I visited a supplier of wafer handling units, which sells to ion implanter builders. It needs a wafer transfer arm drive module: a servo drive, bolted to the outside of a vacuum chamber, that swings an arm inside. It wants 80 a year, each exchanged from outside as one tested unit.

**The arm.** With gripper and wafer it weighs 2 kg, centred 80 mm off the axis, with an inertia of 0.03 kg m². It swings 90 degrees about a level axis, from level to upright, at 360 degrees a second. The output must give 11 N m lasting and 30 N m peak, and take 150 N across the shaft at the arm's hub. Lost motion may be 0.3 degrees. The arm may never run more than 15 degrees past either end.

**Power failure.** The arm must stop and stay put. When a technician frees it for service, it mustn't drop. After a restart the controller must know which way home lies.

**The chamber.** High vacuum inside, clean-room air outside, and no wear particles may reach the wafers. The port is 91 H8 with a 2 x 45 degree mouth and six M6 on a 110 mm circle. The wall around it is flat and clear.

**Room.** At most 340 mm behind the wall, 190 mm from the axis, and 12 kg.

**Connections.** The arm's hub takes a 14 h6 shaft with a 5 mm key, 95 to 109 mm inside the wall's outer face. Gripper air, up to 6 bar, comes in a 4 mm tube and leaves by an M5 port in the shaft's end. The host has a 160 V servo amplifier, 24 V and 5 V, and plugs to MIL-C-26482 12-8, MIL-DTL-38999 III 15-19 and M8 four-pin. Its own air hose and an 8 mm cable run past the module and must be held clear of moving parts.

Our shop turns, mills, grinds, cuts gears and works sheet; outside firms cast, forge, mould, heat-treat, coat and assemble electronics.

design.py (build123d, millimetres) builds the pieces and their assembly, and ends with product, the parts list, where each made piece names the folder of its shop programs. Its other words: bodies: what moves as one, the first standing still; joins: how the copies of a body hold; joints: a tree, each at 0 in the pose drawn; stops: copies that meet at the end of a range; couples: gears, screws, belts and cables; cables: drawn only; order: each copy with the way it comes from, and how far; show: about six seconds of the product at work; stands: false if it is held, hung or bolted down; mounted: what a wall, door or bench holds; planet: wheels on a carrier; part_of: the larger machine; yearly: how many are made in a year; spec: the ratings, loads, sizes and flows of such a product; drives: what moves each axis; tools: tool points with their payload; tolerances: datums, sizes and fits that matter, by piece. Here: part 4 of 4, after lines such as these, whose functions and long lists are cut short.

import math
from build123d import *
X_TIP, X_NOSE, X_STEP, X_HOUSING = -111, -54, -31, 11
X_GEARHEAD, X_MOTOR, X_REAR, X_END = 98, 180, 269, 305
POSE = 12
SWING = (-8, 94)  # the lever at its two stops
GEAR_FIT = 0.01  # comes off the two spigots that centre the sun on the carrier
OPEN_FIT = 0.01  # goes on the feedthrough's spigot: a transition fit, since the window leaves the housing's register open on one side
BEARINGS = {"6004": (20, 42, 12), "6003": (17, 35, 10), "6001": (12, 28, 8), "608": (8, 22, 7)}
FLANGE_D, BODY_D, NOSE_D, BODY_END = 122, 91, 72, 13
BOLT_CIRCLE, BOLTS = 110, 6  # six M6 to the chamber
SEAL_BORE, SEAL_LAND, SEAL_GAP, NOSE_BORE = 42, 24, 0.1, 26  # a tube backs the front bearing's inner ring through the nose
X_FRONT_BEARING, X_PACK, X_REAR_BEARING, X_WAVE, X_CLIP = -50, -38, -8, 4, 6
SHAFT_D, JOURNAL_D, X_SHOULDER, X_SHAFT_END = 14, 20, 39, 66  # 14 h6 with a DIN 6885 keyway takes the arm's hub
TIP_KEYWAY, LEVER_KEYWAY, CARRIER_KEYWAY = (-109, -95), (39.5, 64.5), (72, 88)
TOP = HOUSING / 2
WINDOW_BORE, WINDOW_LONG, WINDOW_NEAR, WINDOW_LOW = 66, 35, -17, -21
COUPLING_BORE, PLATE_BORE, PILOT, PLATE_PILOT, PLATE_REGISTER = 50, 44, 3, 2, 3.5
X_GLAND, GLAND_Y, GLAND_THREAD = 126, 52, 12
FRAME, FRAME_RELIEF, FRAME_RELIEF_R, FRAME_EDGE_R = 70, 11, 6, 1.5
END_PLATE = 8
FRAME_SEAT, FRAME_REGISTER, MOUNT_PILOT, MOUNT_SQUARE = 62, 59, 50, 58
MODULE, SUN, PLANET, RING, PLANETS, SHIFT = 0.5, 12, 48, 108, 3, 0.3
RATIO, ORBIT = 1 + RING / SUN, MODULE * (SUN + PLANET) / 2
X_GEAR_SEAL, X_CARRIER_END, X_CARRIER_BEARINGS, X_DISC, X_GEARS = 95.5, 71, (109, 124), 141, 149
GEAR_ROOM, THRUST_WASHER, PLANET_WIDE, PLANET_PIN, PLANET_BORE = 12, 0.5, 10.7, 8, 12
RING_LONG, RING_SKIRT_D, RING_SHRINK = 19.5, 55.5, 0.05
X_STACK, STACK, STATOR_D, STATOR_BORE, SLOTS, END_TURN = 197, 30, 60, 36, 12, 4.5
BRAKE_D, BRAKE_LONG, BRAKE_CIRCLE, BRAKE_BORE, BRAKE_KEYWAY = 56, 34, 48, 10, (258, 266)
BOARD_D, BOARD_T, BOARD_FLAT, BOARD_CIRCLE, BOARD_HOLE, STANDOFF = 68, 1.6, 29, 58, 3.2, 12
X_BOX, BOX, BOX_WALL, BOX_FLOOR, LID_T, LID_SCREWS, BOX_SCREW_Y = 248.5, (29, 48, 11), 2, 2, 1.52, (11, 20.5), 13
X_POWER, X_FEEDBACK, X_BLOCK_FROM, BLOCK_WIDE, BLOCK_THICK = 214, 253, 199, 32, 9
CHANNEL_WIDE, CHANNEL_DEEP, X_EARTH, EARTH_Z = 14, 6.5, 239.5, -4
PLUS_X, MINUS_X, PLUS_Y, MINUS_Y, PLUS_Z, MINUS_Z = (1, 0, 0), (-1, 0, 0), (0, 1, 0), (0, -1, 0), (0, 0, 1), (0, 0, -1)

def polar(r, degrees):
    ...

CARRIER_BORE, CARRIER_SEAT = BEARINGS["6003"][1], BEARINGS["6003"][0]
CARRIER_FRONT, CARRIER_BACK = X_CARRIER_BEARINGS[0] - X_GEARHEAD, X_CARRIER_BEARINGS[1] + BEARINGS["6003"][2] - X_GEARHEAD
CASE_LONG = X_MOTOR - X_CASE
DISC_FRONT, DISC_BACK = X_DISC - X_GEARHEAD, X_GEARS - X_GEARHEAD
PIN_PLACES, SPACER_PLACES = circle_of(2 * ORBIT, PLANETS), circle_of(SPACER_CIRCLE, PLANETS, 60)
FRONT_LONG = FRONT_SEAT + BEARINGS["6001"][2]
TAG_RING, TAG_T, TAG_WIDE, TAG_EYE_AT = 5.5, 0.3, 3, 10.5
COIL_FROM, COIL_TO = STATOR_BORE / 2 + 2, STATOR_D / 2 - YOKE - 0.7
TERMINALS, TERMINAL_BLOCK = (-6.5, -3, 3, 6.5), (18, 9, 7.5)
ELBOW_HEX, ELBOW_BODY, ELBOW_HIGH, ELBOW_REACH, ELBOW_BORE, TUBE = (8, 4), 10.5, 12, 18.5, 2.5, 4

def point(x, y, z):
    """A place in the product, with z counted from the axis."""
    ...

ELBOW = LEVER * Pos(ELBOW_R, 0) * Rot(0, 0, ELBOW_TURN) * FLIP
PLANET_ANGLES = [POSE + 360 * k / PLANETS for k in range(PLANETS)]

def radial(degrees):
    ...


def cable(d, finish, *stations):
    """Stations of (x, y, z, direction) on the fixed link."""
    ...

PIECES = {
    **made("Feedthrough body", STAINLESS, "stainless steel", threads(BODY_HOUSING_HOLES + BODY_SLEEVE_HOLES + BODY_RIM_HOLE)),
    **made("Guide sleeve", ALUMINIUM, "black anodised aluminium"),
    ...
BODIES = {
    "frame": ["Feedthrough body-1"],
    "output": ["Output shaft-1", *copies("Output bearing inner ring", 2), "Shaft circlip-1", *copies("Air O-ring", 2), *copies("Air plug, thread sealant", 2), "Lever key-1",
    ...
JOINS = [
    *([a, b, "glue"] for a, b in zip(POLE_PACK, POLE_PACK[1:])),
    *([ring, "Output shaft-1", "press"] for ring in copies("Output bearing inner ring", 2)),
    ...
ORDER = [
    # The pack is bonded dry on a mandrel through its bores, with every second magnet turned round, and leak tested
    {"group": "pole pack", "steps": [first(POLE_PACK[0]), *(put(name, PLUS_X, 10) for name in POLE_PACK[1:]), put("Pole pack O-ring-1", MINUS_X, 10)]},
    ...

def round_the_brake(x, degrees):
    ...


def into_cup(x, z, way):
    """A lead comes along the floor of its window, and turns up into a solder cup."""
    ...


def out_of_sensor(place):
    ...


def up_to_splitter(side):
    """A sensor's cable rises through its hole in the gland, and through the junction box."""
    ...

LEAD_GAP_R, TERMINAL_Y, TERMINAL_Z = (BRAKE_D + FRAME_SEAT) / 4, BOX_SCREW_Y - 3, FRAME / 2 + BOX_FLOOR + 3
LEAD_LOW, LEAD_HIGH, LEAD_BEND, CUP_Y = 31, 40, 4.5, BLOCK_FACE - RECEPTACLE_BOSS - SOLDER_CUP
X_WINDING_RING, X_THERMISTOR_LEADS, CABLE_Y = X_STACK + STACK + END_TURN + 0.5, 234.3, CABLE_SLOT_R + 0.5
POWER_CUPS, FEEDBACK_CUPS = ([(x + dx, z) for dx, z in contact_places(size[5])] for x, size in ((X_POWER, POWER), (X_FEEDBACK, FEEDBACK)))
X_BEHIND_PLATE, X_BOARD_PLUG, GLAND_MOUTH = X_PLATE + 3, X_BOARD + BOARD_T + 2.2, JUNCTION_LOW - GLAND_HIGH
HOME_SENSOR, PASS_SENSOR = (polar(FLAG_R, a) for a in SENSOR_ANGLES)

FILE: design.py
# The amplifier, the supplies, their fuses and the stop circuit are the host's; the module's wiring ends at its three sockets.
#   160 V bus, 2 A, peak 6 A: the amplifier's U, V, W and earth -> power receptacle A to D -> three 0.5 mm2 leads to the winding, one to the earth tag
#   24 V, 0.4 A: the host's brake output -> power receptacle E, F -> terminal block with varistor -> brake coil; the brake shuts without power
#   5 V, 150 mA: the amplifier's encoder supply -> feedback receptacle -> 12-core cable -> feedback board and read head; A, B, Z and U, V, W come back
#   winding thermistor -> two leads -> feedback receptacle -> the amplifier's heat input
#   The host's stop button takes the bus and the brake's 24 V away.
# Earth, brake and encoder leads are soldered to the receptacles on the bench; phase and thermistor leads have a service loop in the connector block.
CABLES = [
    *(cable(1.4, colour, (X_WINDING_RING, COIL_TO - 1, z, PLUS_Y), (X_WINDING_RING, LEAD_HIGH - LEAD_BEND, z, PLUS_Y), (X_WINDING_RING - LEAD_BEND, LEAD_HIGH, z, MINUS_X),
            (X_WINDING_RING - 2 * LEAD_BEND, LEAD_HIGH - LEAD_BEND, POWER_CUPS[k][1], MINUS_Y), (X_WINDING_RING - 3 * LEAD_BEND, LEAD_LOW, POWER_CUPS[k][1], MINUS_X),
            *into_cup(*POWER_CUPS[k], MINUS_X))
      for colour, z, k in (("red plastic", -1.5, 7), ("white plastic", 0, 3), ("black plastic", 1.5, 6))),
    cable(1.4, "green plastic", (X_EARTH - TAG_EYE_AT, LEAD_LOW + LEAD_BEND, EARTH_Z, MINUS_Y), (X_EARTH - TAG_EYE_AT - LEAD_BEND, LEAD_LOW, EARTH_Z, MINUS_X),
          *into_cup(*POWER_CUPS[4], MINUS_X)),
    *(cable(1.1, "blue plastic", (X_BOX + x, 1, BRAKE_D / 2 - 0.3, PLUS_Z), (X_BOX + x, 1, TERMINAL_Z - 4.5, PLUS_Z), (X_BOX + x, 5.5, TERMINAL_Z, PLUS_Y),
            (X_BOX + x, TERMINAL_Y, TERMINAL_Z, PLUS_Y)) for x in TERMINALS[1:3]),
    *(cable(1.1, "blue plastic", (X_BOX + x, TERMINAL_Y, TERMINAL_Z, MINUS_Y), (X_BOX + x, 2, TERMINAL_Z, MINUS_Y), (X_BOX + x, -3, TERMINAL_Z - 5, MINUS_Z),
            round_the_brake(X_BOX + x, 84), round_the_brake(X_BOX + x / 2 - 4, 60), (X_WINDING_RING + 2.5 + k, *polar(LEAD_GAP_R, 32), (-0.4, 0.5, -0.8)),
            (X_WINDING_RING - 2 + k, 29, 7, (-0.5, 0.3, -0.8)), (X_WINDING_RING - 8, LEAD_LOW + 0.3, 5.5 - k, MINUS_X), *into_cup(*POWER_CUPS[cup], MINUS_X))
      for x, k, cup in ((TERMINALS[0], 0, 2), (TERMINALS[3], 1.5, 1))),
    *(cable(0.8, "yellow plastic", (X_THERMISTOR_LEADS - 1, COIL_TO - 3.5 + k, -6, radial(70)), (X_THERMISTOR_LEADS, 28, 2 + k, PLUS_Y), (X_THERMISTOR_LEADS, LEAD_HIGH - 3, 2 + k, PLUS_Y),
            (X_THERMISTOR_LEADS + 3, LEAD_HIGH, 2 + k, PLUS_X), (X_EARTH + 2.5, 37, 2 + k, (1, -1, 0)), (X_EARTH + 5.5, 33.5, 2 + k, (1, -1.2, 0)), *into_cup(*FEEDBACK_CUPS[cup], PLUS_X))
      for k, cup in ((0, 1), (1.2, 2))),
    # The 12-core cable fans out to its cups under the receptacle, and is drawn to one of them
    cable(3, "grey plastic", (X_BOARD_PLUG, BOARD_FLAT - 1.5, 0, PLUS_Y), (X_BOARD_PLUG - 9.5, CABLE_Y, 0, MINUS_X), (X_REAR + 1.5, CABLE_Y, 0, MINUS_X),
          (X_FEEDBACK + 2, LEAD_LOW - 1, 0, MINUS_X), (FEEDBACK_CUPS[13][0], CUP_Y + 0.3, 0, (-0.4, 1, 0))),
    cable(2, "black plastic", *out_of_sensor(HOME_SENSOR), (X_GLAND - 18, 76, 2, (1, -1.4, 0.7)), *up_to_splitter(1)),
    cable(2, "black plastic", *out_of_sensor(PASS_SENSOR), (X_BEHIND_PLATE, PASS_SENSOR[0], PASS_SENSOR[1] - 7, MINUS_Z), (X_BEHIND_PLATE, PASS_SENSOR[0], GLAND_MOUTH + 8, MINUS_Z),
          (X_GLAND - 14, GLAND_Y, GLAND_MOUTH - 11, PLUS_X), *up_to_splitter(-1)),
]

product = {
    "name": "Wafer transfer arm drive module",
    "yearly": 80,
    "pieces": PIECES,
    "bodies": BODIES,
    "joins": JOINS,
    "joints": [
        {"name": "swing", "type": "hinge", "on": "frame", "moves": "output", "at": point(0, 0, 0), "axis": PLUS_X, "range": [a - POSE for a in SWING]},
        {"name": "rotor", "type": "hinge", "on": "frame", "moves": "rotor", "at": point(X_STACK, 0, 0), "axis": PLUS_X},
        *({"name": f"planet {k + 1}", "type": "hinge", "on": "output", "moves": f"planet {k + 1}", "at": point(X_GEARS + GEAR_ROOM / 2, *polar(ORBIT, a)), "axis": PLUS_X}
          for k, a in enumerate(PLANET_ANGLES)),
    ],
    "couples": [
        *({"follows": f"planet {k}", "drive": "swing", "ratio": -RING / PLANET, "between": [f"Planet gear-{k}", "Ring gear-1"], "planet": True} for k in (1, 2, 3)),
        {"follows": "rotor", "drive": "swing", "ratio": RATIO, "between": ["Sun gear-1", "Planet gear-1"], "planet": True},  # the sun drives all three planets, and they the swing
    ],
    "stops": [{"joint": "swing", "at": SWING[0] - POSE, "between": ["Lever-1", "Buffer pad-2"]},
              {"joint": "swing", "at": SWING[1] - POSE, "between": ["Lever-1", "Buffer pad-1"]}],
    "drives": [{"joint": "swing", "by": ["Motor stator-1", "Motor rotor-1"], "rated": 11, "peak": 30, "speed": 360, "brake": True}],
    "tools": [{"on": "Output shaft-1", "at": point(sum(TIP_KEYWAY) / 2, 0, 0), "payload_kg": 2}],  # the host's arm, whose weight acts off the axis
    "cables": CABLES,
    "order": ORDER,
    "show": [{"move": {"swing": -POSE}, "seconds": 0.8}, {"move": {"swing": 90 - POSE}, "seconds": 1.6}, {"move": {"swing": 45 - POSE}, "seconds": 1},
             {"move": {"swing": 90 - POSE}, "seconds": 1}, {"move": {"swing": 0}, "seconds": 1.6}],
    "stands": False,
    "mounted": ["Feedthrough body-1"],
    "part_of": "ion implanter",
    "tolerances": {
        "Feedthrough body": {"general": "ISO 2768-mK", "datums": [[BODY_D / 2 + 2, 0, 0], [0, SEAL_BORE / 2, X_PACK]],
                             "features": [{"at": [0, SEAL_BORE / 2, X_PACK], "size": "H7", "ra": 0.8},
                                          {"at": [0, (WINDOW_BORE + OPEN_FIT) / 2, X_HOUSING + 1], "size": "js6", "position": 0.03}]},
        "Housing": {"general": "ISO 2768-mK", "datums": [[-TOP + 2, 0, 0], [-WINDOW_BORE / 2, 0, 1]], "features": [{"at": [-WINDOW_BORE / 2, 0, 1], "size": "H6"}]},
        "Gear flange": {"general": "ISO 2768-mK", "datums": [[0, MOUNT_PILOT / 2 + 2, END_PLATE], [0, CARRIER_BORE / 2, CARRIER_BACK - 5]],
                        "features": [{"at": [0, CARRIER_BORE / 2, CARRIER_BACK - 5], "size": "H6", "ra": 0.8},
                                     {"at": [0, (FRAME_REGISTER - GEAR_FIT) / 2, END_PLATE + 1], "size": "js6", "position": 0.02}]},
        "Gear case": {"general": "ISO 2768-mK", "datums": [[0, FRAME / 2 - 2, 0], [0, FRAME_REGISTER / 2, PILOT]],
                      "features": [{"at": [0, FRAME_REGISTER / 2, PILOT], "size": "H6"}, {"at": [0, FRAME_SEAT / 2, CASE_LONG - PILOT], "size": "H6", "position": 0.02}]},
        "Ring gear": {"general": "ISO 2768-mK", "datums": [[0, FRAME_SEAT / 2 - 2, 0], [0, (FRAME_SEAT + RING_SHRINK) / 2, GEAR_ROOM / 2]],
                      "features": [{"at": [0, (FRAME_SEAT + RING_SHRINK) / 2, GEAR_ROOM / 2], "size": "js6"}]},
        "Planet carrier": {"general": "ISO 2768-mK", "datums": [[CARRIER_SEAT / 2 + 1, 0, CARRIER_BACK], [CARRIER_SEAT / 2, 0, CARRIER_BACK - 5]],
                           "features": [{"at": [x, y, DISC_BACK - 4], "size": "H7", "position": 0.02} for x, y in PIN_PLACES]},
        "Motor front bracket": {"general": "ISO 2768-mK", "datums": [[0, FRAME / 2 - 2, 0], [0, BEARINGS["6001"][1] / 2, FRONT_LONG - 4]],
                                "features": [{"at": [0, BEARINGS["6001"][1] / 2, FRONT_LONG - 4], "size": "H6", "ra": 0.8},
                                             {"at": [0, (FRAME_SEAT - GEAR_FIT) / 2, -1], "size": "js6", "position": 0.02}]},
        "Output shaft": {"general": "ISO 2768-mK", "datums": [[SEAL_LAND / 2 - 1, 0, X_PACK], [SEAL_LAND / 2, 0, X_PACK + 15]],
                         "features": [{"at": [SEAL_LAND / 2, 0, X_PACK + 15], "size": "h6", "ra": 0.4}, {"at": [SHAFT_D / 2, 0, X_TIP + 30], "size": "h6"}]},
    },
    "spec": {
        "grams": 10000,
        "size": [X_END - X_TIP, None, None],
        "mates": [["Feedthrough body-1", f"PCD {BOLT_CIRCLE}"], ["Output shaft-1", "M5"]],
        "volts": 160,
        "watts": 120,
        "flows": [{"of": "air", "bar": 6, "in": list((ELBOW * Pos(ELBOW_REACH - 4, 0, ELBOW_HIGH)).position), "out": point(X_TIP + 2, 0, 0), "bore": 2}],
        "loads": [{"joint": "swing", "newton_metres": 30}, {"on": "Output shaft-1", "newtons": 150, "way": MINUS_Z, "at": point(sum(TIP_KEYWAY) / 2, 0, 0)}],
    },
}
